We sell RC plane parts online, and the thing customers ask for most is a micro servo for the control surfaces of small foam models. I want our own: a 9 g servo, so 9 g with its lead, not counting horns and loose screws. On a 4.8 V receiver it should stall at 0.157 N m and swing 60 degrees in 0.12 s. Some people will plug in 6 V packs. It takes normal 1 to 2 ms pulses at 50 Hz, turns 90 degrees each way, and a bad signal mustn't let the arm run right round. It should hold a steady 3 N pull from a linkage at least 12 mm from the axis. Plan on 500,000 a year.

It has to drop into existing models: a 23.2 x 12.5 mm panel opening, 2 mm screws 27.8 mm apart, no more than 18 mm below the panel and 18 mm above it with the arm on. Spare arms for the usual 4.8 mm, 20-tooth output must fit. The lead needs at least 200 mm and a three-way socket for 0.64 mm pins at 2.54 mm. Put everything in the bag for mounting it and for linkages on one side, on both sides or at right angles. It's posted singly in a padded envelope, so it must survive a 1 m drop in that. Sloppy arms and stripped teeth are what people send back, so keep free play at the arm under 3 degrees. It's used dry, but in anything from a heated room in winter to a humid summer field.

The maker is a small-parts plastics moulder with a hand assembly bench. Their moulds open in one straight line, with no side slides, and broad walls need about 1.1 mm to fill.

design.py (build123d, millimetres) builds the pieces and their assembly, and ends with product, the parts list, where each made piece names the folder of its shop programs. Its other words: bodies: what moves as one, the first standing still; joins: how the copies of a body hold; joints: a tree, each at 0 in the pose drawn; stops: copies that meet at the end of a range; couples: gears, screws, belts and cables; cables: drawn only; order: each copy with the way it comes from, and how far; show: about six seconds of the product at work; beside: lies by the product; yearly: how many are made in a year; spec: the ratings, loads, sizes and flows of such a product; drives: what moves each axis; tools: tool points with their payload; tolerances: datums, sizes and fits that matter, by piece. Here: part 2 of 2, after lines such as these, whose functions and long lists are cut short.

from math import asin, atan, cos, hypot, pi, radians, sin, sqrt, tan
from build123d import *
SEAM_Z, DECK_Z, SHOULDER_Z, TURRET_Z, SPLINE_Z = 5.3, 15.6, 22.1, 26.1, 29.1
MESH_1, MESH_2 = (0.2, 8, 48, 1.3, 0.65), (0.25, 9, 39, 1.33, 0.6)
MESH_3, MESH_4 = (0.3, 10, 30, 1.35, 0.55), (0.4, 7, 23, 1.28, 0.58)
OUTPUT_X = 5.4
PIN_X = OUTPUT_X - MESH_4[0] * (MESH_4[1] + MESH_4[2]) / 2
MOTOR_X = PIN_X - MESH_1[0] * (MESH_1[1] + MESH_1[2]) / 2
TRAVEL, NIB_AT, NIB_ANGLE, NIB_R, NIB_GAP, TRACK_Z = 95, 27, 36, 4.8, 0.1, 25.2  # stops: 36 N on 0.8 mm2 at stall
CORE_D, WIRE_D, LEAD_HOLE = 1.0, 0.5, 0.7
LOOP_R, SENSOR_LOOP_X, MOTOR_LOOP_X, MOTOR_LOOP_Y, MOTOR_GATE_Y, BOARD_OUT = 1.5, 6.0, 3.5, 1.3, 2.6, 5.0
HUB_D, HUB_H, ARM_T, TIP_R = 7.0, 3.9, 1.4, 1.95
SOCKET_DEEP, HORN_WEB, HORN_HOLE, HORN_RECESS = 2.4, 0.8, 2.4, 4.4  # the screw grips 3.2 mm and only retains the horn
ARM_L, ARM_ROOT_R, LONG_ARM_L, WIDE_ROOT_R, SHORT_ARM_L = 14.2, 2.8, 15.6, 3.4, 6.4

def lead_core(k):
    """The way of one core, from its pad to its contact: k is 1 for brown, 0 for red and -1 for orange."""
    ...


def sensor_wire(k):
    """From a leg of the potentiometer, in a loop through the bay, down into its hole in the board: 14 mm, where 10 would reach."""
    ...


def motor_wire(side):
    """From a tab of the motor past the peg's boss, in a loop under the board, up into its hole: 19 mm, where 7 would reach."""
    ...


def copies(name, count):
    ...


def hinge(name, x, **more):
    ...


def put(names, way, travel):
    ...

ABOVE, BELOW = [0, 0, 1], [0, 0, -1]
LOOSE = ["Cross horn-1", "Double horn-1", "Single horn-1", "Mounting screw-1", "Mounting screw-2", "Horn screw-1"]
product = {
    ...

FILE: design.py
    "joints": [hinge("output", OUTPUT_X, range=[-TRAVEL, TRAVEL]), hinge("third gear", PIN_X), hinge("second gear", OUTPUT_X), hinge("first gear", PIN_X), hinge("rotor", MOTOR_X)],
    "stops": [{"joint": "output", "at": end, "between": ["Output gear-1", "Top case-1"]} for end in (-TRAVEL, TRAVEL)],
    "couples": [
        {"follows": "third gear", "drive": "output", "ratio": -MESH_4[2] / MESH_4[1], "between": ["Third gear-1", "Output gear-1"]},
        {"follows": "second gear", "drive": "third gear", "ratio": -MESH_3[2] / MESH_3[1], "between": ["Second gear-1", "Third gear-1"]},
        {"follows": "first gear", "drive": "second gear", "ratio": -MESH_2[2] / MESH_2[1], "between": ["First gear-1", "Second gear-1"]},
        {"follows": "rotor", "drive": "first gear", "ratio": -MESH_1[2] / MESH_1[1], "between": ["Motor pinion-1", "First gear-1"]},
    ],
    # 0.9 mN m x 256 x 0.68 gives the 0.157 N m at stall, a third of it for steady work; 22000 rpm / 256 = 0.12 s for 60 degrees
    "drives": [{"joint": "output", "by": ["Motor can-1", "Motor shaft-1"], "rated": 0.052, "peak": 0.157, "speed": 500, "brake": False}],
    "tools": [{"on": "Output gear-1", "at": [OUTPUT_X + ARM_L, 0, SPLINE_Z - SOCKET_DEEP + HUB_H - ARM_T / 2], "payload_kg": 0.37}],
    # Supply: one rail, 4.8 V (3 to 6 V) from the receiver, 0.7 A at stall; red core to J1.2, brown to J1.1. Cutting it stops the drive.
    # Logic: 4.1 V (2.3 to 5.4 V), 5 mA, from that rail through the diode D1, for the controller U1 and the potentiometer.
    # Command: 1 to 2 ms pulses at 50 Hz on the orange core to J1.3, and through R1 to U1.
    # Motor: the bridge Q1 to Q4 (4 A), by two red wires from the holes of M1 to the end cap's tabs.
    # Position sensor: three red wires from the holes of RV1 (ground, wiper, logic rail) to the potentiometer's legs.
    # Limits in U1's firmware: 4.8 V on average at the motor on any supply, and a third of full drive when the arm stays stuck.
    # There is no brake, fan, fuse or stop button; without those limits only the winding limits the current, and a long stall overheats the motor.
    "cables": [
        *[{"d": CORE_D, "finish": f"{colour} plastic", "through": lead_core(k)} for k, colour in ((1, "#6b3433"), (0, "#d3200f"), (-1, "#e07a28"))],
        *[{"d": WIRE_D, "finish": "red plastic", "through": sensor_wire(k)} for k in (1, 0, -1)],
        *[{"d": WIRE_D, "finish": "red plastic", "through": motor_wire(side)} for side in (1, -1)],
    ],
    "beside": LOOSE,
    # Motor and potentiometer go in with their wires on. With the case upside down, these are soldered into the board from its open side,
    # and it is then pushed home. The teeth are greased, and the plug comes crimped on its lead; none of these is a step here
    "order": [
        put(["Middle case-1"], ABOVE, 30),
        put(["Gear pin-1"], ABOVE, 15),
        put(["Potentiometer-1", "Potentiometer shaft-1"], ABOVE, 20),
        {"group": "motor", "steps": [put(["Motor can-1", "Motor end cap-1", "Motor shaft-1"], ABOVE, 20), put(["Motor pinion-1"], ABOVE, 6)]},
        put(["@motor"], BELOW, 20),
        put(["First gear-1"], ABOVE, 15),
        put(["Second gear-1"], ABOVE, 15),
        put(["Third gear-1"], ABOVE, 15),
        put(["Output gear-1"], ABOVE, 15),
        {"group": "top", "steps": [put(["Top case-1"], ABOVE, 20), put(["Bushing-1"], BELOW, 15)]},
        put(["@top"], ABOVE, 20),
        put(["Control board-1"], BELOW, BOARD_OUT),
        put(["Bottom cover-1"], BELOW, 12),
        put(copies("Case screw", 4), BELOW, 25),
        put(["Label-1"], [0, -1, 0], 10),
        put(["Plug housing-1", *copies("Plug contact", 3)], ABOVE, 15),
        put(LOOSE, ABOVE, 15),
    ],
    "show": [
        {"move": {"output": 90}, "seconds": 1.2},
        {"move": {"output": -90}, "seconds": 2.0},
        {"move": {"output": 45}, "seconds": 1.4},
        {"move": {"output": -45}, "seconds": 0.9},
        {"move": {"output": 0}, "seconds": 0.6},
    ],
    "spec": {"grams": 9, "volts": 4.8, "watts": 3.4, "loads": [{"joint": "output", "newton_metres": 0.157}]},
}
